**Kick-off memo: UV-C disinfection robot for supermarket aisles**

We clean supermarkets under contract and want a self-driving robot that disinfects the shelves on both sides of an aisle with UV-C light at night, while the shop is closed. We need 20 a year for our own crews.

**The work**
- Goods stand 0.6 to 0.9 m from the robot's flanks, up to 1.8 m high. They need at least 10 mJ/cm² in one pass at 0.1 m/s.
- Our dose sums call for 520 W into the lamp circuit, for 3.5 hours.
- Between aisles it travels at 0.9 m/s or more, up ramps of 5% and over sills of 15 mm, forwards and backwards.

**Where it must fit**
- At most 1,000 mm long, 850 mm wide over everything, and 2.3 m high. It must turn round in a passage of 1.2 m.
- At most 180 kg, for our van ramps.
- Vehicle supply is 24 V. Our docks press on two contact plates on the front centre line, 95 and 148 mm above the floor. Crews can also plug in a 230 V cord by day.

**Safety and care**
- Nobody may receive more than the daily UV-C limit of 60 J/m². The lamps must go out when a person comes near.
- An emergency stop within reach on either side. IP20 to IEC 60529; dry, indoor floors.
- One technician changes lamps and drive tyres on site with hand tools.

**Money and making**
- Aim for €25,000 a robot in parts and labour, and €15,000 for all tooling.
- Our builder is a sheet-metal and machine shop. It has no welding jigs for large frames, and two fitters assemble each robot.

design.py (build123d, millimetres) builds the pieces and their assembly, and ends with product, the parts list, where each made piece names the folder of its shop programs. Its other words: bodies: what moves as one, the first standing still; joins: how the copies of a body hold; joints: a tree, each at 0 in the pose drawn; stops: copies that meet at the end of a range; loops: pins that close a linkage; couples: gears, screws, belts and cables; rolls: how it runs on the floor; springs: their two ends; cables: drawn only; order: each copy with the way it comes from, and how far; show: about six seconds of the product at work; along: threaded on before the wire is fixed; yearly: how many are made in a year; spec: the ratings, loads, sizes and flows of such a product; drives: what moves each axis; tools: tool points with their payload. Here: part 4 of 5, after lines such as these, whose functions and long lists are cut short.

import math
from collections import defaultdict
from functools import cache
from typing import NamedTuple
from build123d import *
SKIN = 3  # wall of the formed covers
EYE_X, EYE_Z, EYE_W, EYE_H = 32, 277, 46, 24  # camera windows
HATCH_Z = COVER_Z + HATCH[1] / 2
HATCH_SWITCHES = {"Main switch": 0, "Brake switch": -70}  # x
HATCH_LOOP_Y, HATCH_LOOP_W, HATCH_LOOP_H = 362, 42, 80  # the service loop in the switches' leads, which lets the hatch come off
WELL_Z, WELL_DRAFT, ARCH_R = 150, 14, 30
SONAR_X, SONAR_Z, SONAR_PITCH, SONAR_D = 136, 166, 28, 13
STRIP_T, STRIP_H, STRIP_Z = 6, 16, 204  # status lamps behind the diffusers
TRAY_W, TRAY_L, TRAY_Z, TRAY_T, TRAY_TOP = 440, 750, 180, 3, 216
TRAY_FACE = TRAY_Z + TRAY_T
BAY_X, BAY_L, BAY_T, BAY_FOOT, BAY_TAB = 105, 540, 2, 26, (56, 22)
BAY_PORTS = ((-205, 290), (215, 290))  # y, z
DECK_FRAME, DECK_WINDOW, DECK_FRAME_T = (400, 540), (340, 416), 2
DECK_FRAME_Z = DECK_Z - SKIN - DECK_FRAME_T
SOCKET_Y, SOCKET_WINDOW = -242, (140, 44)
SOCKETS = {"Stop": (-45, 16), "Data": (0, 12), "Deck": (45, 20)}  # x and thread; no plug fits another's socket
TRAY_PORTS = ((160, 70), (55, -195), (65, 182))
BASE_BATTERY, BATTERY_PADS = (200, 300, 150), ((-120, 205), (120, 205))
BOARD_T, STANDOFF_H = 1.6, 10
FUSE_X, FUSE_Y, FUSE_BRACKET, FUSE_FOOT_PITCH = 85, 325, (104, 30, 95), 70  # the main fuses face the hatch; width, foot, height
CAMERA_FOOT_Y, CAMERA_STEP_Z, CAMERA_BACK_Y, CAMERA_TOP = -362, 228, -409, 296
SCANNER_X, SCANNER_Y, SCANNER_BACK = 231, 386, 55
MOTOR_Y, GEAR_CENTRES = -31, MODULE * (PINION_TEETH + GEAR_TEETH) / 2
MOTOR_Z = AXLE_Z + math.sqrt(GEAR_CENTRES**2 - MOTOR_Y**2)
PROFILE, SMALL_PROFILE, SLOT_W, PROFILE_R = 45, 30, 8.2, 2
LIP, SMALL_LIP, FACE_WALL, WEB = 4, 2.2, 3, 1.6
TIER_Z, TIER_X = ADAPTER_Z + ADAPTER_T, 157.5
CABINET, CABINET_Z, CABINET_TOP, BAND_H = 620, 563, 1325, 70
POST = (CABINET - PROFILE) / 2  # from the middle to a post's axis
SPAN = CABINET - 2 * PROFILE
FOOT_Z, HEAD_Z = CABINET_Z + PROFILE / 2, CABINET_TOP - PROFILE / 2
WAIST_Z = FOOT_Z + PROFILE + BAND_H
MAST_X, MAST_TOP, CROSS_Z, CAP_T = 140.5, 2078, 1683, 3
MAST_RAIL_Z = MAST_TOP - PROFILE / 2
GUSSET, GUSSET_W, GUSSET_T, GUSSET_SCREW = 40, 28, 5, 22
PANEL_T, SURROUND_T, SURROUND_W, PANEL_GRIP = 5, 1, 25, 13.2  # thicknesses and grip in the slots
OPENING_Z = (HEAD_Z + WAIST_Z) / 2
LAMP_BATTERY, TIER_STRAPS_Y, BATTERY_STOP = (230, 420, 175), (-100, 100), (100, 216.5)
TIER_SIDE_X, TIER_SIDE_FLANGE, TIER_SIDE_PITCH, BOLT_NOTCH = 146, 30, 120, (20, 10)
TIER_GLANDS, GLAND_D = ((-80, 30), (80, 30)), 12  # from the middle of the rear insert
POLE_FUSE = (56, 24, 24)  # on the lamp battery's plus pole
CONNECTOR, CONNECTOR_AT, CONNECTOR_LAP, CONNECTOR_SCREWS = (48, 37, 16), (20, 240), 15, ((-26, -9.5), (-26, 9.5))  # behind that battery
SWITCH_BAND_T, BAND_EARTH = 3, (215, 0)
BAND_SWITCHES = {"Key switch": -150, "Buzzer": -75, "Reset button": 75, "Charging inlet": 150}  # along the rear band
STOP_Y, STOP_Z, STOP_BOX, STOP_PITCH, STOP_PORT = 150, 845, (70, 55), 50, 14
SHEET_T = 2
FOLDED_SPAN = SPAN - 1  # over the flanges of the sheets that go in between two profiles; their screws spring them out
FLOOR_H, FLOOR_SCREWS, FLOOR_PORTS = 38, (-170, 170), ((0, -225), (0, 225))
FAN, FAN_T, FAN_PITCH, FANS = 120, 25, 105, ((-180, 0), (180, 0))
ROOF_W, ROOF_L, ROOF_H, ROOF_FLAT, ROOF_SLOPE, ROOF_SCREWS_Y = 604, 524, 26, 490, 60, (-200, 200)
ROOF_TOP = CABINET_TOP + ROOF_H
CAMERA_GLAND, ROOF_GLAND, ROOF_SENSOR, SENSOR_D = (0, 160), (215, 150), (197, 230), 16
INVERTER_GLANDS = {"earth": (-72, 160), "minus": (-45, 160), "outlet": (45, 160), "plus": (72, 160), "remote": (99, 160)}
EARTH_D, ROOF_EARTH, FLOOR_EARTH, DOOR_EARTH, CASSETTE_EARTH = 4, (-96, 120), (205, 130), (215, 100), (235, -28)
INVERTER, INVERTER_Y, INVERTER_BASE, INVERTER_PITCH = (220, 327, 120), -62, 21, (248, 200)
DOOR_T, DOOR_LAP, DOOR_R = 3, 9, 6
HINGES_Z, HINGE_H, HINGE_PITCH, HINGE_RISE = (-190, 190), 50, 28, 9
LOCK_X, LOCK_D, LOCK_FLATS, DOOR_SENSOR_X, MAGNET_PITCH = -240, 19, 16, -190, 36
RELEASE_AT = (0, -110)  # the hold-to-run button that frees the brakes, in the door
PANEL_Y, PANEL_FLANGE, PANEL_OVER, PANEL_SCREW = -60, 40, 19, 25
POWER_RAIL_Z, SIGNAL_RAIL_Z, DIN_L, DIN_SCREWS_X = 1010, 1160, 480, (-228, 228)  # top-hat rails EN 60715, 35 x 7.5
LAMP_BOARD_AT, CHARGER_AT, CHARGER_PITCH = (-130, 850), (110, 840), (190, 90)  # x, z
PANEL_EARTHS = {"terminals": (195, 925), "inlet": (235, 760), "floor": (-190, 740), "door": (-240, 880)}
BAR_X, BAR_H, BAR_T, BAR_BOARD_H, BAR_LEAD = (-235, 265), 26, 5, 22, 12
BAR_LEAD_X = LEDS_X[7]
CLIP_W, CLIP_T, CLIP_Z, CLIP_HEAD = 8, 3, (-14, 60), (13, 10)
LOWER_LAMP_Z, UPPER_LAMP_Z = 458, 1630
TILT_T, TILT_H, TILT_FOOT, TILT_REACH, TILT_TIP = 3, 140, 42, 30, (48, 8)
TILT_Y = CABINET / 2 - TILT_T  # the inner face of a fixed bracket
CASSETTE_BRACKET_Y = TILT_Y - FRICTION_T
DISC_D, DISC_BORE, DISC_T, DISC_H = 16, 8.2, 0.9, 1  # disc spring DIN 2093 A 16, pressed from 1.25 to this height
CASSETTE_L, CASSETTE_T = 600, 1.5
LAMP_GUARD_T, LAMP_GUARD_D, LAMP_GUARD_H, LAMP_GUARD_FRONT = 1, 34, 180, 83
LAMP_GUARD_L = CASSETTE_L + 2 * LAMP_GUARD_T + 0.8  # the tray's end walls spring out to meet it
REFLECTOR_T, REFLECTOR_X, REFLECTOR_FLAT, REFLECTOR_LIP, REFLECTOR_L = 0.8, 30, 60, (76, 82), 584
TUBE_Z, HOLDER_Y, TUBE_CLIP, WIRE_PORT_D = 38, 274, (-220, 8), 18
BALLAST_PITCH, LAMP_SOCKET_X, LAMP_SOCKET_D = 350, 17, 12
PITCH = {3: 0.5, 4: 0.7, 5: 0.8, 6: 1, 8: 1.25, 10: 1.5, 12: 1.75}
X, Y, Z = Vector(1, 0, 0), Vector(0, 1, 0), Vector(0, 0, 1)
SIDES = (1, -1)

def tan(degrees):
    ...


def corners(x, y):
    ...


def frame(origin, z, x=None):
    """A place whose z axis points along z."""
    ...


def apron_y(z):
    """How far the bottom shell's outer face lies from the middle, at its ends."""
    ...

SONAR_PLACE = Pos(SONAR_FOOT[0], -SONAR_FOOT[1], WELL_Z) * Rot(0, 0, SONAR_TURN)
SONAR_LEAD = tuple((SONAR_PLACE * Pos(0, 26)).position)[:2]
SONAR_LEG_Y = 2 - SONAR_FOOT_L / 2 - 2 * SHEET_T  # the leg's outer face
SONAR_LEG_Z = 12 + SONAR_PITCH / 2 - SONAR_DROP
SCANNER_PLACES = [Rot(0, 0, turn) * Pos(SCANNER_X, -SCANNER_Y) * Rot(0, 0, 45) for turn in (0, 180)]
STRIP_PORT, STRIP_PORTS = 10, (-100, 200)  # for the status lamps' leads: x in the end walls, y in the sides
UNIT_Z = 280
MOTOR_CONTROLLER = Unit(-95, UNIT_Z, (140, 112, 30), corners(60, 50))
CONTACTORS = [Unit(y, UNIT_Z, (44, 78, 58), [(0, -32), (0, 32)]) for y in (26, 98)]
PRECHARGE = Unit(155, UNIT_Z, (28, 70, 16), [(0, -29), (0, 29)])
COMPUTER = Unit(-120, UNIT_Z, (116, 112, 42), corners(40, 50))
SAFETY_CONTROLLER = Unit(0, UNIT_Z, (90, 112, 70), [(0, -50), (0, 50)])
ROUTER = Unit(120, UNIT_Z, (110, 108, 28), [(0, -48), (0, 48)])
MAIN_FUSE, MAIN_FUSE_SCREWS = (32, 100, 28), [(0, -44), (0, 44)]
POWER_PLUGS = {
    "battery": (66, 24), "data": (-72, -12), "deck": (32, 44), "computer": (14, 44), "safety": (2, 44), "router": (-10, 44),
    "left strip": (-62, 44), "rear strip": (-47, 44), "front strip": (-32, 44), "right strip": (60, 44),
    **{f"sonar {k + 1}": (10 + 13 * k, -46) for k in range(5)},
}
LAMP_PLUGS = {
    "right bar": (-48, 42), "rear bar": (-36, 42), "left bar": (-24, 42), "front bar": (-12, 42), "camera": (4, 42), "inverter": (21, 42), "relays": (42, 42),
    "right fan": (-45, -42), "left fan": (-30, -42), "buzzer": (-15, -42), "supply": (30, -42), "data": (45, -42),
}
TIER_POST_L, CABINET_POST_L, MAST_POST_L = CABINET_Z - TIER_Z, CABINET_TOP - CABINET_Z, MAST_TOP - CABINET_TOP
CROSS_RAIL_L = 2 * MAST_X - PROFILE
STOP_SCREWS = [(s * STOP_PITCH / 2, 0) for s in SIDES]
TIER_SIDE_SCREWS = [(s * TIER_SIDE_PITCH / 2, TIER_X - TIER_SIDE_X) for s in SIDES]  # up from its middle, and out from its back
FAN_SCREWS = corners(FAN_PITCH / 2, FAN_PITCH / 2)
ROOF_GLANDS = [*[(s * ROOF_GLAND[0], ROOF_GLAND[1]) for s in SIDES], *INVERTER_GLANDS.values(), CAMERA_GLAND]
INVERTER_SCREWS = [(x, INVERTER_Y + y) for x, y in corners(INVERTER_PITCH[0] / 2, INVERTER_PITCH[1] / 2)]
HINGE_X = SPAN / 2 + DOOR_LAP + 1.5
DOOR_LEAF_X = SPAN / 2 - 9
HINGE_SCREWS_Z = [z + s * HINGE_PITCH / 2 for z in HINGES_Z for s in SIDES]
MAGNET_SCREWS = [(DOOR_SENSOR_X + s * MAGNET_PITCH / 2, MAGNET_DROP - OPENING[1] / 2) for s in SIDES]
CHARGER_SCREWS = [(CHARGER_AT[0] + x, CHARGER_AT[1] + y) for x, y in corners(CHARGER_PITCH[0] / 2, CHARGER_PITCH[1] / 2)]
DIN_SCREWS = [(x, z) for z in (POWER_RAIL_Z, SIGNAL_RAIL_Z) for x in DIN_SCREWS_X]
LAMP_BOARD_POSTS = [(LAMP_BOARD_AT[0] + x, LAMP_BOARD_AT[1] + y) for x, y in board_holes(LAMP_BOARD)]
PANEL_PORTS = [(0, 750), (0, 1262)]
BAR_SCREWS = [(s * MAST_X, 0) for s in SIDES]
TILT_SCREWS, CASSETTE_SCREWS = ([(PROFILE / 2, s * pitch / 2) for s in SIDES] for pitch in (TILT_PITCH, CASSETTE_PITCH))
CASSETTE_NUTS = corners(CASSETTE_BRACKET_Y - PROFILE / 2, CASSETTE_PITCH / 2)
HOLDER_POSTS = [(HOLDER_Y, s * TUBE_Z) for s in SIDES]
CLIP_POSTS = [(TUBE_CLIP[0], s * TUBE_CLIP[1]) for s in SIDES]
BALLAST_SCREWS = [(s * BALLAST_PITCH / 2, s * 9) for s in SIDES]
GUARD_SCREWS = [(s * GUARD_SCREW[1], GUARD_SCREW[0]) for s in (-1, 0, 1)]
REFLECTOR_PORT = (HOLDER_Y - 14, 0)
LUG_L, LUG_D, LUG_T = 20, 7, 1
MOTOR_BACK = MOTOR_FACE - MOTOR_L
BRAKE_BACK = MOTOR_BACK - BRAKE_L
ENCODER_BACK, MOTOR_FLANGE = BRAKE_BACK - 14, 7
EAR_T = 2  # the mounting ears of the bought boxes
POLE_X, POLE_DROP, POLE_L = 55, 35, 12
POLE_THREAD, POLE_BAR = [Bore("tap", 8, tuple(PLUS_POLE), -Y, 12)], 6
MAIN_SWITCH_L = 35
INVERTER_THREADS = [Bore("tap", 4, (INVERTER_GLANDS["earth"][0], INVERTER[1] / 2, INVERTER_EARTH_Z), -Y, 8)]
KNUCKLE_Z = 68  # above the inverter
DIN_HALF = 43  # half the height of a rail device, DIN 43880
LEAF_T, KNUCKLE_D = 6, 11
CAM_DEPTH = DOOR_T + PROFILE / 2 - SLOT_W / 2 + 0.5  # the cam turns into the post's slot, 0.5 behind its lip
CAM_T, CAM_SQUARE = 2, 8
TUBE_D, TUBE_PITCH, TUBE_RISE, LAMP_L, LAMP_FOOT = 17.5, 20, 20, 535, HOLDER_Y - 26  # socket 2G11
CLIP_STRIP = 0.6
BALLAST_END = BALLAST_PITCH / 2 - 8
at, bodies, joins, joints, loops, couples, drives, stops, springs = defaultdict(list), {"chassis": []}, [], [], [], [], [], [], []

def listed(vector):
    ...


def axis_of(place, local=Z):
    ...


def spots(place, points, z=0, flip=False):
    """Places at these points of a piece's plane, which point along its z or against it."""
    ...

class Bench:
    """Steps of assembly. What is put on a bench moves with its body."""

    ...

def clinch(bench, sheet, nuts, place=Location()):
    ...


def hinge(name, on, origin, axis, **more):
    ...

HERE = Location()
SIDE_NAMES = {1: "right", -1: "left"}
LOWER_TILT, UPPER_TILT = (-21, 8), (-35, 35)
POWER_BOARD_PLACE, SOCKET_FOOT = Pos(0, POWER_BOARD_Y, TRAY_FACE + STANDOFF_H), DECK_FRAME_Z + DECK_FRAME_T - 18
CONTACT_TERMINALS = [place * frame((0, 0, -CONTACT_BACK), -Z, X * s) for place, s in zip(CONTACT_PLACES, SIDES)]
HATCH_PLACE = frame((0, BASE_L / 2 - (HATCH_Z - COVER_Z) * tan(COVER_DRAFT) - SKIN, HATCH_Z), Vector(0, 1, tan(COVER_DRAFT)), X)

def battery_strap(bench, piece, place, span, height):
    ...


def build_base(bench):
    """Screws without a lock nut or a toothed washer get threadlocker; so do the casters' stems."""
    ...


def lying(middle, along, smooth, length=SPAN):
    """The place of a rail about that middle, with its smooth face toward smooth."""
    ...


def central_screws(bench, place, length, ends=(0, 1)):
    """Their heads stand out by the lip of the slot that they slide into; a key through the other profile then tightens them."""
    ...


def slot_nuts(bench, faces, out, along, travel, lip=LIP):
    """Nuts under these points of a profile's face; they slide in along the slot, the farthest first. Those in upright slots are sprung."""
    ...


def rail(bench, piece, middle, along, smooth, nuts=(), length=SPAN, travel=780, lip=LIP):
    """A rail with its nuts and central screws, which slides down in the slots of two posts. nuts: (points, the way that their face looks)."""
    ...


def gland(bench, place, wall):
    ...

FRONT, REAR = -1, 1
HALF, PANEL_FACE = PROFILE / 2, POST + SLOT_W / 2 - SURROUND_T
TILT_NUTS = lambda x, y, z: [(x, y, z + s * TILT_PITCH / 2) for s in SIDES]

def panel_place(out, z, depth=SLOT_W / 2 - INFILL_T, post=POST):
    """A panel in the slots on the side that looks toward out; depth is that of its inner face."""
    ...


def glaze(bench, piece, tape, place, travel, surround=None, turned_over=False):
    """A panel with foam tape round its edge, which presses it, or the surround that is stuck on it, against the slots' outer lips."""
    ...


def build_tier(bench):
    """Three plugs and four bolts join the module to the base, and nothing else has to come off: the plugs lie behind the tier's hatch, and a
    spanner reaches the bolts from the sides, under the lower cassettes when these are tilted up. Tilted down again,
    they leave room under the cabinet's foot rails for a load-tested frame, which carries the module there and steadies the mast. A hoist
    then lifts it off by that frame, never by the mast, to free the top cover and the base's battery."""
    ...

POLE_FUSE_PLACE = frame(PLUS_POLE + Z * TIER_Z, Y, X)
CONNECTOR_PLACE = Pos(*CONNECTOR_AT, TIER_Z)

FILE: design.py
def fit_battery(bench):
    """Unplugged, the battery slides in and out at either side, with the lower cassettes unplugged and off, and the tier's sides off."""
    socket = CONNECTOR_PLACE * Rot(0, 0, 180)
    bench.step([bench.copy("Battery socket", socket), bench.copy("Battery plug", CONNECTOR_PLACE)], Z, 220)
    bench.screw("Button", 4, 25, spots(socket, CONNECTOR_SCREWS, CONNECTOR[2]))
    aside = Bench()
    aside.put("Lamp battery", Pos(0, 0, TIER_Z))
    aside.put("Pole fuse", POLE_FUSE_PLACE)
    aside.screw("Button", 8, 16, POLE_FUSE_PLACE * Pos(0, 0, POLE_BAR))
    bench.take("lamp battery", aside, X, 450)
    for y in TIER_STRAPS_Y:
        battery_strap(bench, "Tier strap", Pos(0, y, TIER_Z), LAMP_BATTERY[0], LAMP_BATTERY[2])
    for side in SIDES:
        place = panel_place(X * side, (TIER_Z + CABINET_Z) / 2, 0, TIER_SIDE_X)
        bench.put("Tier side", place, travel=180)
        bench.screw("Button", 6, 12, [place * frame((s * (FOLDED_SPAN / 2 - SHEET_T), up, out), -X * s) for s in SIDES for up, out in TIER_SIDE_SCREWS])


def light_bar(bench, out, head_rail, clips=False):
    place = panel_place(out, HEAD_Z, HALF)
    bench.put("Lead sleeve", place * Pos(BAR_LEAD_X, 0, -PROFILE), travel=50, join=(head_rail, "glue"))
    bench.put("Light board", place)
    bench.put("Light mask", place * Pos(0, 0, BOARD_T))
    if clips:
        bench.put("Bar clip", spots(place, BAR_SCREWS))
    bench.screw("Tapping", 2.9, 16 if clips else 13, spots(place, BAR_SCREWS, BOARD_T + BAR_T + CLIP_T * clips))


def mast_frame(end):
    """A head rail with two mast posts and their cross rail."""
    bench, out = Bench(), Y * end
    along = Z.cross(out)
    place = lying((0, end * POST, HEAD_Z), along, out)
    bench.put("Head rail", place)
    if end == REAR:
        slot_nuts(bench, [(x, POST, HEAD_Z - HALF) for x, _ in MAGNET_SCREWS], -Z, along, SPAN)
    for side in SIDES:
        aside, foot = Bench(), frame((side * MAST_X, end * POST, CABINET_TOP), Z, along)
        aside.put("Mast post", foot)
        central_screws(aside, foot, MAST_POST_L, [0])
        slot_nuts(aside, TILT_NUTS(side * (MAST_X + HALF), end * POST, UPPER_LAMP_Z), X * side, Z, MAST_POST_L)
        bench.take(f"mast post {len(at['Mast post'])}", aside, X * side, 160)
    corner = frame((HALF - MAST_X, end * POST, CROSS_Z + SMALL_PROFILE / 2), Z, X)
    rail(bench, "Cross rail", (0, end * POST, CROSS_Z), X, out, [([corner.position + X * GUSSET_SCREW], Z)], CROSS_RAIL_L, 430, SMALL_LIP)
    slot_nuts(bench, [corner.position + Z * GUSSET_SCREW], X, Z, 400)
    bench.put("Gusset", corner)
    bench.screw("Button", 6, 12, corner * Pos(GUSSET_SCREW, 0, GUSSET_T))
    bench.screw("Button", 6, 16, corner * frame((GUSSET_T, 0, GUSSET_SCREW), X))
    central_screws(bench, place, SPAN)
    return bench


PANEL_PLACE = frame((0, PANEL_Y, 0), Y, -X)
LAMP_BOARD_PLACE = PANEL_PLACE * Pos(*LAMP_BOARD_AT, STANDOFF_H)
DOOR_PLACE = frame((0, CABINET / 2, OPENING_Z), Y, X)
BAND_Z = (FOOT_Z + WAIST_Z) / 2
SWITCH_BAND_PLACE = panel_place(Y, BAND_Z, SLOT_W / 2 - SWITCH_BAND_T)
INVERTER_PLACE = Pos(0, INVERTER_Y, ROOF_TOP)
INVERTER_EARTH = INVERTER_PLACE * frame(INVERTER_THREADS[0].at, Y, Z)
# Earth studs; each lug points along its place's x. The paint is masked round them.
EARTH_PLACES = {
    **{f"panel to {name}": PANEL_PLACE * Pos(*point) * Rot(0, 0, 180 if name == "terminals" else -90) for name, point in PANEL_EARTHS.items()},
    "roof": frame((*ROOF_EARTH, ROOF_TOP), -Z, -Y),
    "floor": frame((*FLOOR_EARTH, CABINET_Z), Z, -Y),
    "door": DOOR_PLACE * frame((*DOOR_EARTH, DOOR_T), -Z, Y),
    "band": SWITCH_BAND_PLACE * frame((*BAND_EARTH, SWITCH_BAND_T), -Z, -X),
}
CASSETTE_EARTH_PLACE = Pos(*CASSETTE_EARTH) * Rot(0, 0, 180)
# The devices on the top-hat rails: width and depth, and their order along each. Battery and 230 V lie on the lower rail, 24 V signals on the upper.
DIN_SIZES = {
    "Isolator": (36, 75), "Lamp fuse": (36, 68), "Terminal blocks": (32, 50), "Breaker": (36, 70), "Lamp contactor": (45, 85), "Lamp monitor": (18, 65),
    "Lamp terminals": (34, 55), "Earth terminals": (34, 50), "Mains relay": (18, 65), "Charger breaker": (18, 70),
    "Signal terminals": (176, 60), "Safety relay": (23, 95), "Start relay": (12, 80),
}
DIN_DEVICES = {
    POWER_RAIL_Z: ["Isolator", "Lamp fuse", "Terminal blocks", "Breaker", "Lamp contactor", "Lamp contactor", "Lamp monitor", "Lamp terminals", "Earth terminals", "Mains relay", "Charger breaker"],
    SIGNAL_RAIL_Z: ["Signal terminals", "Start relay", "Safety relay", "Safety relay"],
}
DIN_GAP = 4


def din_x(z):
    """Where the devices of the rail at this height stand along it."""
    pitches = [DIN_SIZES[piece][0] + DIN_GAP for piece in DIN_DEVICES[z]]
    return [sum(pitches[:k]) + (pitch - sum(pitches)) / 2 for k, pitch in enumerate(pitches)]


def earth_studs(bench, places, sheet, t=SHEET_T):
    bench.put("Clinch stud", places, -axis_of(places[0]), join=(sheet, "press"))
    for k, piece in enumerate(("Toothed lock washer", "Earth lug", "Nut M4")):
        bench.put(piece, [place * Pos(0, 0, t + k * LUG_T) for place in places])


def electrical_panel():
    bench, place = Bench(), PANEL_PLACE
    (panel,) = bench.put("Electrical panel", place)
    bench.put("Clinch nut M5", spots(place, CHARGER_SCREWS + DIN_SCREWS, flip=True), join=(panel, "press"))
    bench.put("Clinch standoff M3", spots(place, LAMP_BOARD_POSTS), -Y, join=(panel, "press"))
    bench.put("Grommet", spots(place, PANEL_PORTS, SHEET_T), join=(panel, "snap"))
    for z, pieces in DIN_DEVICES.items():
        (din,) = bench.put("Top-hat rail", place * Pos(0, z, SHEET_T))
        bench.screw("Button", 5, 8, spots(place, [(x, z) for x in DIN_SCREWS_X], SHEET_T + 1))
        for piece, x in zip(pieces, din_x(z)):
            bench.put(piece, place * Pos(x, z, SHEET_T), join=(din, "snap"))
    earth_studs(bench, [EARTH_PLACES[f"panel to {name}"] for name in PANEL_EARTHS], panel)
    bench.put("Charger", place * Pos(*CHARGER_AT, SHEET_T))
    bench.screw("Button", 5, 8, spots(place, CHARGER_SCREWS, SHEET_T + EAR_T))
    bench.put("Lamp board", LAMP_BOARD_PLACE)
    bench.screw("Button", 3, 6, spots(place, LAMP_BOARD_POSTS, STANDOFF_H + BOARD_T))
    return bench


def roof():
    bench, lid = Bench(), Pos(0, 0, ROOF_TOP)
    (sheet,) = bench.put("Roof", Pos(0, 0, CABINET_TOP))
    bench.put("Clinch nut M5", spots(lid, INVERTER_SCREWS, -SHEET_T, flip=True), join=(sheet, "press"))
    earth_studs(bench, [EARTH_PLACES["roof"]], sheet)
    for place in spots(lid, ROOF_GLANDS):
        gland(bench, place, SHEET_T)
    sensors = corners(*ROOF_SENSOR)
    bench.put("Person detector", [frame((x, y, ROOF_TOP), Z, (math.copysign(1, x), math.copysign(1, y), 0)) for x, y in sensors])  # each looks out over its corner
    bench.put("Sensor nut", spots(lid, sensors, -SHEET_T, flip=True))
    _, case = bench.unit([("Inverter base", None), ("Inverter case", None)], INVERTER_PLACE)
    bench.screw("Button", 5, 8, spots(lid, INVERTER_SCREWS, EAR_T))
    for k, piece in enumerate(("Toothed lock washer", "Earth lug", "Button screw M4x8")):
        bench.put(piece, INVERTER_EARTH * Pos(0, 0, k * LUG_T))
    top = lid * Pos(0, 0, INVERTER_BASE + INVERTER[2])
    bench.put("Camera stalk", top, join=(case, "glue"))
    bench.put("Mast camera", top * Pos(0, 0, KNUCKLE_Z))
    bench.put("Thumb screw", top * frame((-12, 0, KNUCKLE_Z), -X))
    return bench


LOCK_PLACE = DOOR_PLACE * Pos(LOCK_X, 0, DOOR_T)
HINGE_PLACES = [DOOR_PLACE * Pos(HINGE_X, z, HINGE_RISE) for z in HINGES_Z]


def door():
    bench = Bench("door")
    (leaf,) = bench.put("Door", DOOR_PLACE)
    screws = [(DOOR_LEAF_X, z) for z in HINGE_SCREWS_Z]
    bench.put("Clinch nut M6", spots(DOOR_PLACE, screws, flip=True), join=(leaf, "press"))
    earth_studs(bench, [EARTH_PLACES["door"]], leaf, DOOR_T)
    for place in HINGE_PLACES:
        bench.unit([("Door leaf", None), ("Frame leaf", "chassis")], place)
    bench.screw("Button", 6, 12, spots(DOOR_PLACE, screws, LEAF_T))
    bench.unit([("Lock barrel", None), ("Lock plug", "lock")], LOCK_PLACE)
    bench.put("Lock nut", spots(DOOR_PLACE, [(LOCK_X, 0)], flip=True))
    bench.put("Release button", spots(DOOR_PLACE, [RELEASE_AT], DOOR_T), travel=45)
    bench.put("Switch nut", spots(DOOR_PLACE, [RELEASE_AT], flip=True), travel=45)
    bench.put("Door magnet", spots(DOOR_PLACE, [(DOOR_SENSOR_X, MAGNET_SCREWS[0][1])], flip=True))
    bench.screw("Button", 4, 10, spots(DOOR_PLACE, MAGNET_SCREWS, DOOR_T))
    hinge("door", "chassis", HINGE_PLACES[0].position, -Z, range=[0, 180], after={"lock": 90})
    hinge("lock", "door", LOCK_PLACE.position, Y, range=[0, 90])  # its stops and detents are inside it
    return bench


def build_cabinet(bench):
    inner, seat = POST - HALF, FOLDED_SPAN / 2 - SHEET_T
    for end in SIDES:
        aside, place = Bench(), lying((0, end * POST, FOOT_Z), X, Y * end)
        aside.put("Foot rail", place)
        slot_nuts(aside, [(x, end * inner, FOOT_Z) for x in FLOOR_SCREWS], -Y * end, X, SPAN)
        bench.take(f"foot rail {len(at['Foot rail'])}", aside, X, SPAN)
        central_screws(bench, place, SPAN)
    # The front posts look forward with their smooth faces; the rear ones sideways, so that the hinges find a slot.
    bench.put("Cabinet post", [frame((x, y, CABINET_Z), Z, X if y < 0 else Y * math.copysign(1, x)) for x, y in corners(POST, POST)], travel=60)
    slot_nuts(bench, [(POST, CABINET / 2, OPENING_Z + z) for z in HINGE_SCREWS_Z], Y, Z, 600)
    for side in SIDES:
        rail(bench, "Rail", (side * POST, 0, FOOT_Z), Y, X * side, [([(side * inner, y, FOOT_Z) for y in FLOOR_SCREWS], -X * side)])

    aside, floor = Bench(), Pos(0, 0, CABINET_Z)
    (sheet,) = aside.put("Cabinet floor", floor)
    aside.put("Grommet", spots(floor, FLOOR_PORTS, SHEET_T), join=(sheet, "snap"))
    earth_studs(aside, [EARTH_PLACES["floor"]], sheet)
    for place in spots(floor, FANS):
        aside.put("Fan", place * Pos(0, 0, SHEET_T))
        aside.screw("Tapping", 4.8, 13, spots(place, FAN_SCREWS, flip=True))
    bench.take("floor", aside, Z, 780)
    outs = (-Y, X, -X, Y)
    bench.screw("Button", 6, 12, [frame(out * seat + Z.cross(out) * u + Z * FOOT_Z, -out) for out in outs for u in FLOOR_SCREWS])

    for out in outs[:3]:
        glaze(bench, "Band", "Band tape", panel_place(out, BAND_Z), 780)
    aside = Bench()
    (band,) = aside.put("Switch band", SWITCH_BAND_PLACE)
    earth_studs(aside, [EARTH_PLACES["band"]], band, SWITCH_BAND_T)
    aside.put("Switch band tape", SWITCH_BAND_PLACE, -Y, join=(band, "glue"))
    bench.take("switch band", aside, Z, 780)
    for piece, place in zip(BAND_SWITCHES, spots(SWITCH_BAND_PLACE, [(x, 0) for x in BAND_SWITCHES.values()], SWITCH_BAND_T)):
        bench.put(piece, place, travel=55)
        bench.put("Switch nut", place * Pos(0, 0, -SWITCH_BAND_T) * Rot(180, 0, 0), travel=45)
    panel_nuts = lambda out, z: [([out * inner + Y * (PANEL_Y + PANEL_SCREW) + Z * z], -out)] if out.X else []
    for out in outs:
        rail(bench, "Rail", out * POST + Z * WAIST_Z, Z.cross(out), out, panel_nuts(out, WAIST_Z), travel=660)
    for out in outs[:3]:
        glaze(bench, "Side panel" if out.X else "Front panel", "Panel tape", panel_place(out, OPENING_Z), 640, "Surround", turned_over=out == -X)
    for side in SIDES:
        place = frame((side * PANEL_FACE, STOP_Y, STOP_Z), X * side, Y)
        bench.step([bench.copy("Stop box", place), bench.copy("Stop button", place * Pos(0, 0, STOP_BOX[1]))], X * side, 30)
        bench.screw("Button", 5, 12, spots(place, STOP_SCREWS, -PANEL_T, flip=True))
        out = X * side
        roof_nuts = [([(side * POST, y, CABINET_TOP) for y in ROOF_SCREWS_Y], Z)]
        rail(bench, "Side head rail", out * POST + Z * HEAD_Z, Z.cross(out), out, roof_nuts + panel_nuts(out, HEAD_Z), travel=60)
    bench.take("electrical panel", electrical_panel(), Z, 680)
    bench.screw("Button", 6, 12, [frame((s * seat, PANEL_Y + PANEL_SCREW, z), -X * s) for s in SIDES for z in (WAIST_Z, HEAD_Z)])
    for end, name in ((FRONT, "front"), (REAR, "rear")):
        bench.take(f"{name} mast frame", mast_frame(end), Z, 60)
    bench.put("End cap", [Pos(x, y, CABINET_TOP) for x, y in corners(POST, POST)])
    sensor = frame((DOOR_SENSOR_X, POST, HEAD_Z - HALF), -Z, X)
    bench.put("Door sensor", sensor)
    bench.screw("Button", 6, 16, spots(sensor, [(s * MAGNET_PITCH / 2, 0) for s in SIDES], 4))
    bench.take("rear door", door(), Y, 60)
    bench.screw("Button", 6, 16, spots(DOOR_PLACE, [(POST, z) for z in HINGE_SCREWS_Z], LEAF_T))
    bench.thread([bench.copy("Lock cam", LOCK_PLACE, "lock")], -Y * 3, X * 20, -Y * 70)
    behind = LOCK_PLACE * Pos(0, 0, -CAM_DEPTH - CAM_T) * Rot(180, 0, 0)
    bench.put("Large washer M4", behind, travel=70, body="lock")
    bench.put("Button screw M4x10", behind * Pos(0, 0, 1), travel=70, body="lock")
    bench.take("roof", roof(), Z, 780)
    bench.screw("Button", 6, 12, spots(HERE, [(s * POST, y) for s in SIDES for y in ROOF_SCREWS_Y], CABINET_TOP + SHEET_T))
    for z in (CROSS_Z, MAST_RAIL_Z):
        for side in SIDES:
            rail(bench, "Rail", (side * MAST_X, 0, z), Y, -X * side, travel=MAST_TOP - z + PROFILE)
    bench.put("End cap", [Pos(x, y, MAST_TOP) for x, y in corners(MAST_X, POST)])
    posts = [f"Cabinet post-{k}" for k in (1, 2, 3, 4)] + [f"Mast post-{k}" for k in (3, 1, 4, 2)]
    joins.extend([f"End cap-{k + 1}", post, "press"] for k, post in enumerate(posts))
    for (x, y), post in zip(corners(POST, POST) + corners(MAST_X, POST), posts):
        out = X * math.copysign(1, x) if (abs(x), y) == (POST, POST) else Y * math.copysign(1, y)
        heights = (FOOT_Z, WAIST_Z, HEAD_Z) if abs(x) == POST else (CROSS_Z, MAST_RAIL_Z)
        bench.put("Hole plug", [frame(Vector(x, y, z) + out * HALF, out) for z in heights], travel=10, join=(post, "press"))
    for out, head_rail in zip(outs, ("Head rail-1", "Side head rail-1", "Side head rail-2", "Head rail-2")):
        light_bar(bench, out, head_rail, clips=out == -Y)


LAMP_SOCKET_PLACE = frame((CASSETTE_L / 2, 0, LAMP_SOCKET_X), X, Y)

def cassette(body, place):
    bench = Bench(body)
    (tray,) = bench.put("Cassette tray", place)
    bench.put("Clinch nut M6", spots(place, CASSETTE_NUTS, CASSETTE_T), join=(tray, "press"))
    bench.put("Clinch standoff M4", spots(place, HOLDER_POSTS + CLIP_POSTS), -axis_of(place), 35, join=(tray, "press"))
    bench.put("Lamp socket", place * LAMP_SOCKET_PLACE)
    bench.put("Lamp socket nut", place * LAMP_SOCKET_PLACE * Pos(0, 0, -CASSETTE_T) * Rot(180, 0, 0), travel=18)
    guard_screws = lambda x, way: [place * frame((s * x, y, z), X * s * way) for s in SIDES for y, z in GUARD_SCREWS]
    clinch(bench, tray, {4: guard_screws(CASSETTE_L / 2 - CASSETTE_T, -1)})
    earth_studs(bench, [place * CASSETTE_EARTH_PLACE], tray, CASSETTE_T)
    bench.put("Clinch stud", spots(place, BALLAST_SCREWS), -axis_of(place), join=(tray, "press"))
    bench.put("Ballast", place * Pos(0, 0, CASSETTE_T))
    bench.put("Lock nut M4", spots(place, BALLAST_SCREWS, CASSETTE_T + 1))
    mirror_face = REFLECTOR_X + REFLECTOR_T
    (reflector,) = bench.put("Reflector", place * Pos(0, 0, REFLECTOR_X), travel=60)
    bench.put("Wire grommet", spots(place, [REFLECTOR_PORT], mirror_face), join=(reflector, "snap"))
    for s in SIDES:
        aside, line = Bench(body), place * Pos(0, s * TUBE_Z, mirror_face)
        (lamp,) = aside.put("UV lamp", line)
        aside.put("Lamp holder", line, Y, 12, join=(lamp, "press"))
        aside.put("Lamp clip", line * Pos(TUBE_CLIP[0], 0) * Rot(0, 0, 90 - 90 * s), -axis_of(place), join=(lamp, "snap"))
        bench.take(f"lamp {len(at['UV lamp'])}", aside, axis_of(place), 60)
    bench.screw("Button", 4, 10, spots(place, HOLDER_POSTS, mirror_face + EAR_T) + spots(place, CLIP_POSTS, mirror_face + CLIP_STRIP))
    aside, face = Bench(body), place * Pos(0, 0, LAMP_GUARD_FRONT) * Rot(180, 0, 0)
    (guard,) = aside.put("Lamp guard", face)
    aside.put("Guard mesh", face * Pos(0, 0, LAMP_GUARD_T), travel=40, join=(guard, "weld"))  # a spot at each end of each long wire, and along the outer two
    bench.take(guard.lower(), aside, axis_of(place), 40)
    bench.screw("Button", 4, 6, guard_screws(LAMP_GUARD_L / 2, 1))
    washers = []
    for end in SIDES:
        aside, foot = Bench(body), place * frame((end * CASSETTE_BRACKET_Y, 0, 0), -Z, -X * end)
        (bracket,) = aside.put("Cassette bracket", foot)
        aside.put("Lock nut M8", foot * frame((TILT_T, 0, TILT_REACH), X), travel=10, join=(bracket, "press"))
        washers += aside.put("Friction washer", foot * frame((0, 0, TILT_REACH), -X), join=(bracket, "glue"))
        bench.take(bracket.lower(), aside, axis_of(foot), 30)
        bench.screw("Button", 6, 10, spots(foot, CASSETTE_SCREWS, TILT_T))
    return bench, washers


LAMP_PLACES = {}


def build_lamps(bench):
    """Each cassette is aimed by hand. At each end two disc springs press its friction washer with 1 kN: together 6 N m, against 1.6 of its weight."""
    for level, post_x, z, swing in (("lower", TIER_X, LOWER_LAMP_Z, LOWER_TILT), ("upper", MAST_X, UPPER_LAMP_Z, UPPER_TILT)):
        for side in SIDES:
            body, out, face = f"{level} {SIDE_NAMES[side]} lamp", X * side, post_x + HALF
            fixed = []
            for end in SIDES:
                foot = frame((side * face, end * (TILT_Y + TILT_T), z), out, -Y * end)
                fixed += bench.put("Tilt bracket", foot)
                bench.screw("Button", 6, 12, spots(foot, TILT_SCREWS, TILT_T))
            LAMP_PLACES[body] = frame((side * (face + 2 * TILT_REACH), 0, z), out, Y)
            aside, washers = cassette(body, LAMP_PLACES[body])
            bench.take(body, aside, out, 120)
            pivots = [frame((side * (face + TILT_REACH), end * TILT_Y, z), Y * end) for end in SIDES]
            bench.put("Washer M8", [pivot * Pos(0, 0, TILT_T) for pivot in pivots])
            for end, pivot in zip(SIDES, pivots):
                rims = pivot * Pos(0, 0, TILT_T + 1.6 + DISC_H)
                for turn in (180, 0):
                    bench.put("Disc spring", rims * Rot(turn, 0, 0), Y * end)
                bench.screw("Button", 8, 20, rims * Pos(0, 0, DISC_H), body)
            bench.put("Lamp plug", LAMP_PLACES[body] * LAMP_SOCKET_PLACE, body=body)
            hinge(body, "chassis", pivots[0].position, -Y * side, range=list(swing), holds_by=[washers[0], fixed[0]])


line = Bench()
build_base(line)
build_tier(line)
fit_battery(line)
build_cabinet(line)
build_lamps(line)

# ---------------------------------------------------------------- cables
# Rails
#   The main switch, in the rear hatch, turns the base battery's output on and off through its protection circuit.
#   drive 24 V, 50 A at most: base battery 40 Ah > 60 A fuse > two contactors in series > motor controller, on 10 mm2;
#     the one at the controller closes first, and the resistor across the other charges the capacitors, at 1 A, before that one closes
#   base 24 V, 14 A at most: base battery > 15 A fuse > power board, on 2.5 mm2; its own fuses feed computer (3 A), router (1 A),
#     status strips and 5 V converter (2 A), the deck's outlet (10 A), and the safety controller (3 A), which feeds
#     scanners, contactor coils, brakes, and the motor controller's logic with the encoders
#   release 24 V, 0.7 A: the base battery's unswitched 1 A outlet, which keeps a reserve when the rest is cut off > the main switch's
#     off contact > deck's stop plug > third contacts of both stop buttons > release button > brake switch > brakes
#   base 5 V, 0.2 A: converter on the power board > its controller and the five sonars
#   charging 28.8 V, 15 A: the two contacts > the base battery's charging socket, which is dead until a charger feeds it
#   lamp 25.6 V, 20 A: lamp battery 80 Ah > 50 A fuse on its pole > connector > 40 A fuse > isolator > inverter, on 6 mm2
#   lamp 230 V, 2.1 A: inverter, its neutral bonded to earth > residual current breaker > two contactors in series > lamp monitor
#     > lamp terminals > four plugs > four ballasts > eight lamps
#   mains 230 V, 2 A: inlet > mains relay, and 4 A breaker > charger > 20 A fuse > lamp battery
#   module 24 V, 1.9 A: deck's outlet > 3 A fuse terminal > lamp board, stop relay, person detectors and lamp contactors' coils;
#     the board makes 5 V, 0.7 A for itself and the camera
#   earth: inlet > electrical panel > earth terminals, floor and door; earth terminals > the inverter's earth screw, roof and switch band,
#     and by their rail and each lamp lead to the cassettes' studs. The slot nuts' ridges cut the anodising and bond the frame.
#   terminals: 3 cores in 6 clamps for the battery's minus, 14 in 36 for the lamps, 4 in 10 for earth, about 95 in 130 for 24 V
# Loads, and what drives or reads them
#   motors (10 A, 25 A peak): the motor controller's two channels. It ramps at 1 m/s2, and stops for safety at 1.5 m/s2, which asks a
#     friction of 0.3 of the tyres (in reverse, from 0.3 m/s, at 1 m/s2). Sills of 20 are taken forward, at 0.3 to 0.5 m/s: the casters
#     ask a friction of 0.25, and the drive wheels' own climb about 32 N m each from rest, beyond the peak of 24, so momentum has to help.
#   encoders: the motor controller, and from its looped-through terminals the safety controller, which picks the scanners' fields
#     by speed and direction, and trips over 1.2 m/s or 2 m/s2
#   scanners: safety controller (supply and field signals) and router (data); depth cameras: the computer's USB
#   A person in the near field: the safety controller orders the ramp; at standstill, and after 0.8 s at the latest, it takes away
#     both torque-off lines and the brakes' supply (stop category 1). An open stop loop does the same, and then drops the contactors.
#   base contactors: the safety controller's two outputs; it reads their mirror contacts before each start
#   brakes: the safety controller's brake output, through the brake switch in the hatch. Its key turns them over to the release rail and
#     keeps the torque off. They then let go only while the main switch is off, no stop button is down, and the pusher holds the
#     release button in the door.
#   sonars and status strips: power board, which the computer reads over RS-485
#   stop relay (Safety relay-2): reads both stop buttons and the door sensor, and closes again only on the reset button. One pair
#     of its contacts, in series with the mains relay's, is the deck's stop loop: the robot can't drive on a live cord.
#   lamp relay (Safety relay-1): works only the two lamp contactors. Its two channels run through the stop relay's other pair, the key
#     switch, the four person detectors and the safety controller's two outputs for "nothing in the scanners' lamp field". Its reset
#     input runs through the contactors' mirror contacts and the start relay, so that it stays out after a trip.
#   person detectors: they tell people from shelves by warmth and shape, so the robot's own travel doesn't trip them. Four fields of
#     140 degrees overlap all round, 8 m out, both lamp beams included. Beyond that a whole pass at 0.1 m/s gives under 60 J/m2.
#     They have no safety rating, so the shop is closed as well.
#   the scanners' lamp field: 4, 2, 1 or 0.5 m along the aisle, for each end by itself. The computer names the longest that its map
#     shows free, and the safety controller falls back to 4 m if that word stays away. So the lamps burn to 0.6 m from a dead end.
#   lamp board: switches fans, light bars, buzzer, the inverter's remote input and the lamp relay's supply. After 60 s of warning it
#     closes the start relay for 0.5 s: that is the lamp relay's reset pulse, and each new one takes a new warning.
#     It reads both safety relays, mains relay, lamp monitor and the inverter's low-battery contact, and tells the computer.
#   So it drives dark with the key off, with a person near or between aisles; a stop button or the door stops lamps and drives.
RED, BLACK, GREY, YELLOW, BLUE, EARTH = "red rubber", "black rubber", "grey rubber", "yellow rubber", "blue rubber", "green rubber"
loom = []


class Cable:
    """A cable's way, leg by leg, in the coordinates of place. Its corners are rounded to four diameters, or three where it is tight."""

    def __init__(self, d, finish, start, body="chassis", place=HERE):
        self.d, self.finish, self.body, self.place, self.way = d, finish, body, place, [(body, Vector(start), 0)]
        loom.append(self)

    def to(self, x=None, y=None, z=None, bend=4):
        self.way.append((self.body, Vector(*(old if new is None else new for old, new in zip(self.way[-1][1], (x, y, z)))), bend * self.d))
        return self

    def x(self, value):
        return self.to(x=value)

    def y(self, value):
        return self.to(y=value)

    def z(self, value):
        return self.to(z=value)

    def on(self, body):
        """From here on it moves with that body."""
        self.body = body
        return self

    def laid(self):
        owners, points, radii = zip(*((body, (self.place * Pos(p)).position, radius) for body, p, radius in self.way))
        legs = [b - a for a, b in zip(points, points[1:])]
        ways, room = [leg.normalized() for leg in legs], [leg.length / (1 if k in (0, len(legs) - 1) else 2) - 0.3 for k, leg in enumerate(legs)]
        through = [(owners[0], points[0], ways[0])]
        for k in range(1, len(legs)):
            back = min(radii[k] * tan(ways[k - 1].get_angle(ways[k]) / 2), room[k - 1], room[k])
            through += [(owners[k], points[k] - ways[k - 1] * back, ways[k - 1]), (owners[k], points[k] + ways[k] * back, ways[k])] * (back > 0.5)
        through.append((owners[-1], points[-1], ways[-1]))
        return {"d": self.d, "finish": self.finish, "through": [[body, listed(point), listed(way)] for body, point, way in through]}


def plug(place, point):
    return (place * Pos(*point, BOARD_T)).position


def lug_end(stud, t):
    return (stud * Pos(LUG_L, 0, t + LUG_T + LUG_D / 2)).position


def wire_base():
    wall, low, high = BAY_X + BAY_T, UNIT_Z - 44, UNIT_Z + 44  # the wall units' backs, undersides and tops
    (front_port, port_z), (rear_port, _) = BAY_PORTS
    board = {name: plug(POWER_BOARD_PLACE, point) for name, point in POWER_PLUGS.items()}
    battery_end, pole_z = BASE_BATTERY[1] / 2, TRAY_FACE + BASE_BATTERY[2] - POLE_DROP
    pole_y, fuse_y, fuse_top = battery_end + POLE_L, FUSE_Y + SHEET_T + MAIN_FUSE[2] / 2, HATCH_Z + MAIN_FUSE[0] / 2
    controller, computer, safety, router, resistor = (wall + unit.size[2] for unit in (MOTOR_CONTROLLER, COMPUTER, SAFETY_CONTROLLER, ROUTER, PRECHARGE))
    stud, (first, second) = wall + CONTACTORS[0].size[2], (unit.y for unit in CONTACTORS)
    computer_front, computer_rear = (COMPUTER.y + s * COMPUTER.size[0] / 2 for s in (-1, 1))
    controller_front = MOTOR_CONTROLLER.y - MOTOR_CONTROLLER.size[0] / 2
    switch = lambda name, x, y=0: (HATCH_PLACE * Pos(HATCH_SWITCHES[name] + x, y, SKIN - MAIN_SWITCH_L)).position
    stop_x, data_x, deck_x = (x for x, _ in SOCKETS.values())

    def hatch_lead(d, finish, name, x, y=0):
        """A lead from a switch in the hatch to the end of its service loop. The loops lie one within the other, and pull out straight."""
        start = switch(name, x, y)
        return Cable(d, finish, start).y(HATCH_LOOP_Y - y).z(start.Z + HATCH_LOOP_H).y(HATCH_LOOP_Y - HATCH_LOOP_W + y).z(start.Z)

    # Main switch and drive rail
    for side, finish in zip(SIDES, (RED, BLACK)):
        hatch_lead(2, finish, "Main switch", 4 * side).y(285).to(4 * side - 26, 255).y(battery_end)
    Cable(6, RED, (POLE_X, pole_y, pole_z)).y(fuse_y).z(fuse_top)
    Cable(6, RED, (FUSE_X + 25, fuse_y, fuse_top)).z(312).to(196, 290).y(175).to(y=second + 12, z=UNIT_Z).x(stud)
    Cable(6, RED, (stud, second - 12, UNIT_Z)).x(192).y(first + 12).x(stud)
    Cable(6, RED, (stud, first - 12, UNIT_Z)).x(216).y(-130).x(controller)
    Cable(6, BLACK, (-POLE_X, pole_y, pole_z)).y(rear_port).to(x=30, z=286).x(224).y(-148).x(controller)
    for side in SIDES:
        Cable(2, RED, (resistor, PRECHARGE.y, UNIT_Z + 19 - 2 * side)).x(stud + 12).y(second + 12 * side).z(UNIT_Z + 4).x(stud)
        (x, y), body, axis = TRAY_PORTS[0], f"{SIDE_NAMES[side]} carrier", MOTOR_Z
        Cable(6, BLACK, (126 + 4 * side, -60, low)).z(212).y(10).to(x + 4 * side, y - 6 * side).z(axis + 4 * side).x(side * (MOTOR_BACK + 20)).on(body).to(y=MOTOR_Y + 38, z=axis)
        Cable(4, GREY, (126 + 4 * side, -36, low)).z(220).y(30).to(x - 9, y - 3 * side).z(axis + 14 + 3 * side).x(side * (ENCODER_BACK + 7)).on(body).to(y=MOTOR_Y + 28, z=axis)

    # The safety controller's leads: contactors with their mirror contacts; torque-off lines with the logic's supply; both encoders; brakes
    for k, unit in enumerate(CONTACTORS):
        Cable(3, YELLOW, (-safety, -14 + 6 * k, 280)).x(-204 - 4 * k).y(front_port - 5 * k).x(203 + 5 * k).z(228 - 5 * k).y(unit.y).x(135).z(UNIT_Z - 22)
    for k, finish in enumerate((YELLOW, GREY)):
        Cable(4, finish, (-safety, -14 + 6 * k, 300)).x(-204 - 6 * k).y(-130).to(y=-165, z=285).y(front_port + 9 - 18 * k).x(124 + 6 * k).y(controller_front)
    hatch_lead(4, YELLOW, "Brake switch", -5, -4).x(-141).y(SAFETY_CONTROLLER.size[0] / 2)
    hatch_lead(3, RED, "Main switch", 0, -5).y(285).to(-40, 250).y(battery_end)
    Cable(3, RED, switch("Main switch", -3, 5)).y(385).x(HATCH_SWITCHES["Brake switch"] + 6).to(*switch("Brake switch", 6, 0))
    hatch_lead(4, RED, "Brake switch", 3, -5).y(280).to(stop_x - 14, 220, 340).y(-185).z(290).to(stop_x - 4, SOCKET_Y).z(SOCKET_FOOT)
    for side in SIDES:
        (x, y), lead = TRAY_PORTS[2], hatch_lead(3, RED, "Brake switch", 3 * side, 4)
        lead.y(295).to(x + 3 * side, y - 8).z(160).to(side * (BRAKE_BACK + 12), 100).y(40).z(MOTOR_Z)
        lead.on(f"{SIDE_NAMES[side]} carrier").y(MOTOR_Y + 28)
    for side, terminal in zip(SIDES, CONTACT_TERMINALS):
        x, y = TRAY_PORTS[1]
        Cable(6, RED if side > 0 else BLACK, (terminal * Pos(LUG_L, 0, LUG_D / 2)).position).x(side * 48).to(y=-340, z=120 - 12 * side).to(y=-250).to(x + 6 * side, y).z(225).y(-battery_end)

    # Power board
    feed = board["battery"]
    Cable(4, RED, (FUSE_X - 10, fuse_y, fuse_top)).z(292).to(feed.X - 2.5, feed.Y).z(feed.Z)
    Cable(4, BLACK, (-POLE_X, pole_y - 6, pole_z - 10)).z(240).y(feed.Y - 40).x(feed.X + 2.5).y(feed.Y).z(feed.Z)
    Cable(4, BLACK, board["router"]).z(218).x(-122).y(ROUTER.y + 20).z(low + 2)
    Cable(4, BLACK, board["safety"]).z(223).x(-130).to(y=180, z=216).y(20).z(low)
    Cable(4, BLACK, board["computer"]).z(228).x(-138).to(y=180, z=216).y(COMPUTER.y + 20).z(low)
    Cable(4, GREY, board["data"]).z(port_z).y(rear_port).x(-218).y(COMPUTER.y - 10).x(-computer)
    Cable(6, BLACK, board["deck"]).z(338).to(deck_x, -180).z(262).y(SOCKET_Y).z(SOCKET_FOOT)
    end_x, side_y = STRIP_PORTS
    Cable(4, GREY, board["rear strip"]).z(209).y(345).to(x=end_x, z=STRIP_Z).y(TRAY_L / 2)
    Cable(4, GREY, board["front strip"]).z(213.5).x(-141).to(y=-320, z=STRIP_Z).x(end_x).y(-TRAY_L / 2)
    for side in SIDES:
        Cable(4, GREY, board[f"{SIDE_NAMES[side]} strip"]).z(209).x(side * 196).to(y=side_y, z=STRIP_Z).x(side * TRAY_W / 2)
    x, y = TRAY_PORTS[2]
    sonars = [Cable(3, GREY, board[f"sonar {k + 1}"]).z(226 - 4 * k).to(x - 10 + 5 * k, y) for k in range(5)]
    back = apron_y(SONAR_Z) - 12
    over, under = 168, 146  # the gearmotors, and the caster beams
    sonars[0].z(over).y(120).x(-66).y(-180).to(y=-215, z=under).y(-345).to(y=-398, z=SONAR_Z).x(-SONAR_X).y(-back)
    sonars[1].z(over).y(-140).to(x=20, y=-165).to(y=-215, z=under).y(-345).to(y=-398, z=SONAR_Z).x(SONAR_X).y(-back)
    sonars[2].z(over).y(-140).to(x=80, y=-165).to(y=-215, z=under).y(-342).to(y=SONAR_LEAD[1], z=SONAR_Z).x(SONAR_LEAD[0]).z(WELL_Z + SONAR_LEG_Z).to(*(SONAR_PLACE * Pos(0, SONAR_LEG_Y + 10, SONAR_LEG_Z)).position)
    for cable, side in zip(sonars[3:], (-1, 1)):
        cable.z(under).y(345).to(y=398, z=SONAR_Z).x(side * SONAR_X).y(back)

    # Sensors and data
    for z, finish, y, face, lane in ((250, YELLOW, (-10, 20), safety, -203), (270, BLUE, (ROUTER.y - 20, ROUTER.y + 20), router, -210)):
        for seat, u, target in zip(SCANNER_PLACES, (-40, 40), y):
            start, bend = ((seat * Pos(u, SCANNER_BACK + out, z)).position for out in (0, 24))
            cable = Cable(5, finish, start).to(*bend)
            (cable.to(110, -300).x(lane) if u < 0 else cable).y(target).x(-face)
    for k, side in enumerate((-1, 1)):
        Cable(4, BLACK, (side * EYE_X, CAMERA_BACK_Y, EYE_Z - 13)).y(-340 + 12 * k).x(-145 + 10 * k).y(computer_front)
    Cable(4, GREY, (122, controller_front, port_z)).y(front_port).x(-125).y(computer_front)
    Cable(4, BLUE, (-121, ROUTER.y - 40, high - 2)).z(340).y(computer_rear - 20).z(high)
    Cable(4, BLUE, (-140, -SAFETY_CONTROLLER.size[0] / 2, 260)).y(computer_rear)
    Cable(5, YELLOW, (stop_x, SOCKET_Y, SOCKET_FOOT)).z(297).to(-80, front_port - 6).x(-224).to(y=-130, z=290).y(0).x(-safety)
    Cable(4, GREY, (data_x, SOCKET_Y, SOCKET_FOOT)).z(298).y(front_port + 4).x(-176).y(COMPUTER.y - 30).x(-computer)


def wire_module():
    near, far = PANEL_Y + 36, PANEL_Y + 16  # each device has two rows of terminals above and two below
    top, bottom, signal_top, signal_bottom = (z + s * DIN_HALF for z in (POWER_RAIL_Z, SIGNAL_RAIL_Z) for s in SIDES)
    between = (top + signal_bottom) / 2
    isolator, fuse, minus, breaker, first, second, monitor, lamps, earths, mains_relay, mains = (-x for x in din_x(POWER_RAIL_Z))
    blocks, start_relay, lamp_relay, stop_relay = (-x for x in din_x(SIGNAL_RAIL_Z))
    board = {name: plug(LAMP_BOARD_PLACE, point) for name, point in LAMP_PLUGS.items()}
    (_, front_port), (_, rear_port) = FLOOR_PORTS
    (_, low_port), (_, high_port) = PANEL_PORTS
    inverter, charger = INVERTER_Y + INVERTER[1] / 2, CHARGER_AT[1] + 39
    key, buzzer, reset, inlet = (-x for x in BAND_SWITCHES.values())
    stop_x, data_x, deck_x = (x for x, _ in SOCKETS.values())
    band_y, deck = POST + SLOT_W / 2, DECK_FRAME_Z + DECK_FRAME_T + 55

    def link(d, finish, start, end, row, z, rise):
        """From one device to another on the same rail, along the top or the bottom of a row."""
        Cable(d, finish, (start, row, z)).z(z + rise).x(end).z(z)

    def across(finish, low, high, row, shift):
        """From the top of a device on the lower rail to the bottom of one on the upper."""
        Cable(3, finish, (low, row, top)).z(between + shift).x(high).z(signal_bottom)

    def land(lead, x):
        """From below, in front of the lower rail, into the bottom of the upper one."""
        lead.x(x).z(between + 8).y(near).z(signal_bottom)

    def to_roof(d, finish, x, gland):
        """From the top of the lower rail, in front of the upper one, up through a gland."""
        return Cable(d, finish, (x, near, top)).z(between - 6).y(70).z(1200).to(*gland, 1290).z(ROOF_TOP - 20)

    # Lamp battery: from its poles to the plug, and from the socket to the rail
    (x, y, z), pole = (CONNECTOR_PLACE * Pos(0, 0, CONNECTOR[2] / 2)).position, POLE_FUSE_PLACE.position
    plug_end, socket_end, lane_y = x + CONNECTOR_LAP - CONNECTOR[0], x + CONNECTOR[0], rear_port - 7
    Cable(6, RED, pole + (-32, POLE_FUSE[2] / 2, -POLE_FUSE[1] / 2)).z(466).to(-40, y + 8, 440).z(z).x(plug_end)
    Cable(6, BLACK, (-POLE_X, lane_y, pole.Z - 10)).z(450).to(y=y - 8, z=420).z(z).x(plug_end)
    Cable(6, RED, (socket_end, y + 8, z)).x(102).z(420).to(y=lane_y, z=470).z(542).x(8).z(700).to(225, near).z(925).x(fuse).z(bottom)
    Cable(6, BLACK, (socket_end, y - 8, z)).x(114).z(420).to(y=lane_y, z=470).z(530).x(-8).z(700).to(minus - 10, 30).z(930).y(near).z(bottom)

    # Lamp rails
    link(6, RED, fuse, isolator, near, top, 28)
    Cable(6, RED, (isolator, near, bottom)).z(bottom - 26).y(60).z(1150).to(*INVERTER_GLANDS["plus"], 1290).z(ROOF_TOP + 80).y(inverter)
    to_roof(6, BLACK, minus, INVERTER_GLANDS["minus"]).z(ROOF_TOP + 80).y(inverter)
    to_roof(6, GREY, breaker, INVERTER_GLANDS["outlet"]).z(ROOF_TOP + 55).y(inverter)
    link(4, GREY, breaker, first + 10, near, bottom, -20)
    link(4, GREY, first, second + 10, near, top, 18)
    link(4, GREY, second + 10, monitor, near, bottom, -20)
    link(4, GREY, monitor, lamps - 10, far, top, 16)
    Cable(6, GREY, (inlet + 3, band_y - 30, BAND_Z)).y(25).z(720).x(mains - 4).z(935).y(near).z(bottom)
    link(3, GREY, mains, mains_relay, far, bottom, -14)
    Cable(6, GREY, (mains, near, top)).z(top + 28).x(-250).z(CHARGER_AT[1]).x(-CHARGER_AT[0] - CHARGER_PITCH[0] / 2 - 7)
    Cable(4, RED, (-20, near, charger)).z(915).x(fuse - 12).z(bottom)
    Cable(4, BLACK, (-20, far, charger)).z(930).x(minus).z(bottom)
    for side in SIDES:
        lower, upper = (f"{level} {SIDE_NAMES[side]} lamp" for level in ("lower", "upper"))
        gland_x, gland_z = side * TIER_GLANDS[1][0], (TIER_Z + CABINET_Z) / 2 + TIER_GLANDS[1][1]
        leads = {
            lower: Cable(6, GREY, (lamps + 6 * side, near, bottom)).z(935).y(30).z(730 - 8 * side).to(5 * side, rear_port + 8).z(538).x(gland_x).z(gland_z).y(345).to(side * 160, 400, 425, bend=12),
            upper: to_roof(6, BLACK, lamps + 6 * side, (side * ROOF_GLAND[0], ROOF_GLAND[1])).z(ROOF_TOP + 75).to(side * 240, 390, 1510, bend=16),
        }
        for body, lead in leads.items():
            place = LAMP_PLACES[body]
            for out in (95, 55):
                lead.on(body).to(*(place * LAMP_SOCKET_PLACE * Pos(0, 0, out)).position)
            Cable(6, GREY, (CASSETTE_L / 2 - 18, 0, LAMP_SOCKET_X), body, place).x(272).to(235, 0, 7).x(BALLAST_END)
            earth = lug_end(CASSETTE_EARTH_PLACE, CASSETTE_T)
            Cable(3, EARTH, (BALLAST_END, -10, earth.Z), body, place).x(BALLAST_END + 16).to(earth.X - 12, earth.Y).to(*earth)
            for s in SIDES:
                Cable(4, "white rubber", (BALLAST_END, 2.5 * s, 19), body, place).x(REFLECTOR_PORT[0]).z(REFLECTOR_X + TUBE_RISE).y(s * (TUBE_Z - 21))

    # Earth
    lug = {name: lug_end(place, {"door": DOOR_T, "band": SWITCH_BAND_T}.get(name, SHEET_T)) for name, place in EARTH_PLACES.items()}
    end = lug["panel to terminals"]
    Cable(4, EARTH, (earths, end.Y, bottom)).z(end.Z).to(*end)
    end = lug["roof"]
    Cable(4, EARTH, (earths - 10, near, top)).z(between).y(50).z(1230).x(end.X).z(end.Z).to(*end)
    end = lug_end(INVERTER_EARTH, 0)
    to_roof(4, EARTH, earths, INVERTER_GLANDS["earth"]).z(ROOF_TOP + 85).y(end.Y).to(*end)
    end = lug["band"]
    Cable(4, EARTH, (earths - 10, near, bottom)).z(940).y(45).z(700).to(end.X + 18, 200, end.Z).y(end.Y).to(*end)
    end = lug["panel to inlet"]
    Cable(4, EARTH, (inlet - 6, band_y - 30, BAND_Z)).y(215).to(end.X, 150).y(end.Y).to(*end)
    end = lug["panel to floor"]
    Cable(4, EARTH, lug["floor"]).y(FAN / 2 + 22).z(640).to(end.X, end.Y).to(*end)
    end = lug["door"]  # its loop leaves the door room to open fully
    Cable(4, EARTH, lug["panel to door"]).to(z=760, bend=12).on("door").to(end.X, end.Y, bend=12).to(*end)

    # The deck's three plugs; the yellow lead has the stop loop, the lamp field's two signals and the release rail, out and back
    land(Cable(6, BLACK, (deck_x, SOCKET_Y, deck)).z(450).to(0, SOCKET_Y).to(6, front_port + 4, 520).z(low_port + 6).y(50), blocks + 8)
    land(Cable(5, YELLOW, (stop_x, SOCKET_Y, deck)).z(440).to(-7, front_port + 4, 490).z(low_port - 5).y(75), blocks - 2)
    data = board["data"]
    Cable(4, GREY, (data_x, SOCKET_Y, deck)).z(425).to(-10, -250, 470).to(0, front_port - 8, 530).z(low_port - 9).y(20).x(data.X).z(data.Z).y(data.Y)

    # Stop chain: buttons, door and reset to the stop relay; its contacts, by way of the mains relay, to the deck's terminals
    for side in SIDES:
        land(Cable(5, YELLOW, (side * PANEL_FACE, STOP_Y, STOP_Z)), blocks - 52 + 4 * side)
    link(5, YELLOW, blocks - 80, stop_relay + 6, near, signal_top, 24)
    Cable(4, YELLOW, (stop_relay - 6, near, signal_top)).z(HEAD_Z - HALF - 11).to(DOOR_SENSOR_X, 200).y(POST - 8)
    land(Cable(4, YELLOW, (reset, band_y - 42, BAND_Z)).y(100), stop_relay)
    across(YELLOW, mains_relay + 4, stop_relay - 4, far, 16)
    across(YELLOW, mains_relay - 4, blocks - 76, far, 8)
    button = (DOOR_PLACE * Pos(*RELEASE_AT, DOOR_T - MAIN_SWITCH_L)).position  # its lead loops beside the door's earth lead
    land(Cable(4, RED, button, "door").y(255).x(200).to(z=790, bend=12).on("chassis").to(y=90, bend=12).z(1000), blocks + 70)

    # Lamp chain: stop relay, key, person detectors and lamp field in series on the terminals, to the lamp relay; that to the contactors
    link(3, YELLOW, stop_relay, blocks - 72, far, signal_top, 22)
    land(Cable(4, YELLOW, (key, band_y - 48, BAND_Z)).y(112), blocks + 40)
    for side in SIDES:
        x, y = side * ROOF_SENSOR[0], ROOF_SENSOR[1]
        Cable(5, YELLOW, (blocks - 10 + 4 * side, near, signal_top)).z(1296 + 4 * side).to(x, y).z(ROOF_TOP - 12)
        Cable(5, YELLOW, (blocks + 20 + 4 * side, near, signal_top)).z(high_port + 7 * side).x(0).y(-120).to(x, -y).z(ROOF_TOP - 12)
    link(4, YELLOW, blocks - 82, lamp_relay - 6, far, signal_top, 15)
    link(3, GREY, blocks - 70, start_relay, near, signal_bottom, -12)
    link(3, YELLOW, start_relay, lamp_relay - 6, far - 7, signal_bottom, -12)
    for k, contactor in enumerate((second, first)):
        across(YELLOW, contactor - 8, lamp_relay - 6 + 12 * k, far + 8, 4 + 6 * k)

    # Lamp board; the lead "relays" has the lamp relay's supply, the start relay's coil and the four signal contacts
    lane = lambda name, d=3: Cable(d, GREY, board[name]).y(45)
    land(Cable(4, BLACK, board["supply"]).y(62).z(900), blocks + 20)
    land(Cable(5, GREY, board["relays"]).y(54).z(950), blocks + 14)
    across(GREY, monitor, blocks - 40, far - 8, -4)
    lane("inverter", 4).z(1230).to(*INVERTER_GLANDS["remote"], 1300).z(ROOF_TOP + 55).y(inverter)
    Cable(4, GREY, board["buzzer"]).y(8).z(BAND_Z).to(buzzer, 180).y(band_y - 42)
    for side, (x, y) in zip(SIDES, FANS[::-1]):
        name = SIDE_NAMES[side]
        Cable(4, BLACK, board[f"{name} fan"]).y(-10).z(625).to(x - side * 40, y + 52).z(CABINET_Z + SHEET_T + FAN_T)
        lane(f"{name} bar").z(HEAD_Z).y(side * BAR_LEAD_X).x(side * CABINET / 2)
    lane("front bar").z(high_port).y(-8).x(7).y(-160).to(BAR_LEAD_X, -200).z(HEAD_Z).y(-CABINET / 2)
    lane("rear bar").z(HEAD_Z).y(215).x(-BAR_LEAD_X).y(CABINET / 2)
    lane("camera", 4).z(1265).y(200).x(CAMERA_GLAND[0]).y(CAMERA_GLAND[1]).z(ROOF_TOP + INVERTER_BASE + INVERTER[2] + KNUCKLE_Z + 25).y(16)


wire_base()
wire_module()
cables = [cable.laid() for cable in loom]


# ---------------------------------------------------------------- the product
def made(name, material, finish):
    return {name: {"folder": name.lower().replace(" ", "_"), "material": material, "finish": finish}}


def bought(name, material=None, finish=None, grams=None, threads=None, **more):
    facts = {"bought": name, "material": material, "finish": finish, "grams": grams, "threads": threads, **more}
    return {key: value for key, value in facts.items() if value}


def threads(holes):
    return [{"male": False, "d": h.d, "pitch": PITCH[h.d], "from": list(h.at), "to": listed(Vector(h.at) + h.along * h.depth)} for h in holes]


def male(d, pitch, z0, z1):
    return [{"male": True, "d": d, "pitch": pitch, "from": [0, 0, z1], "to": [0, 0, z0]}]


def female(d, pitch, z0, z1):
    return [{**male(d, pitch, z0, z1)[0], "male": False}]
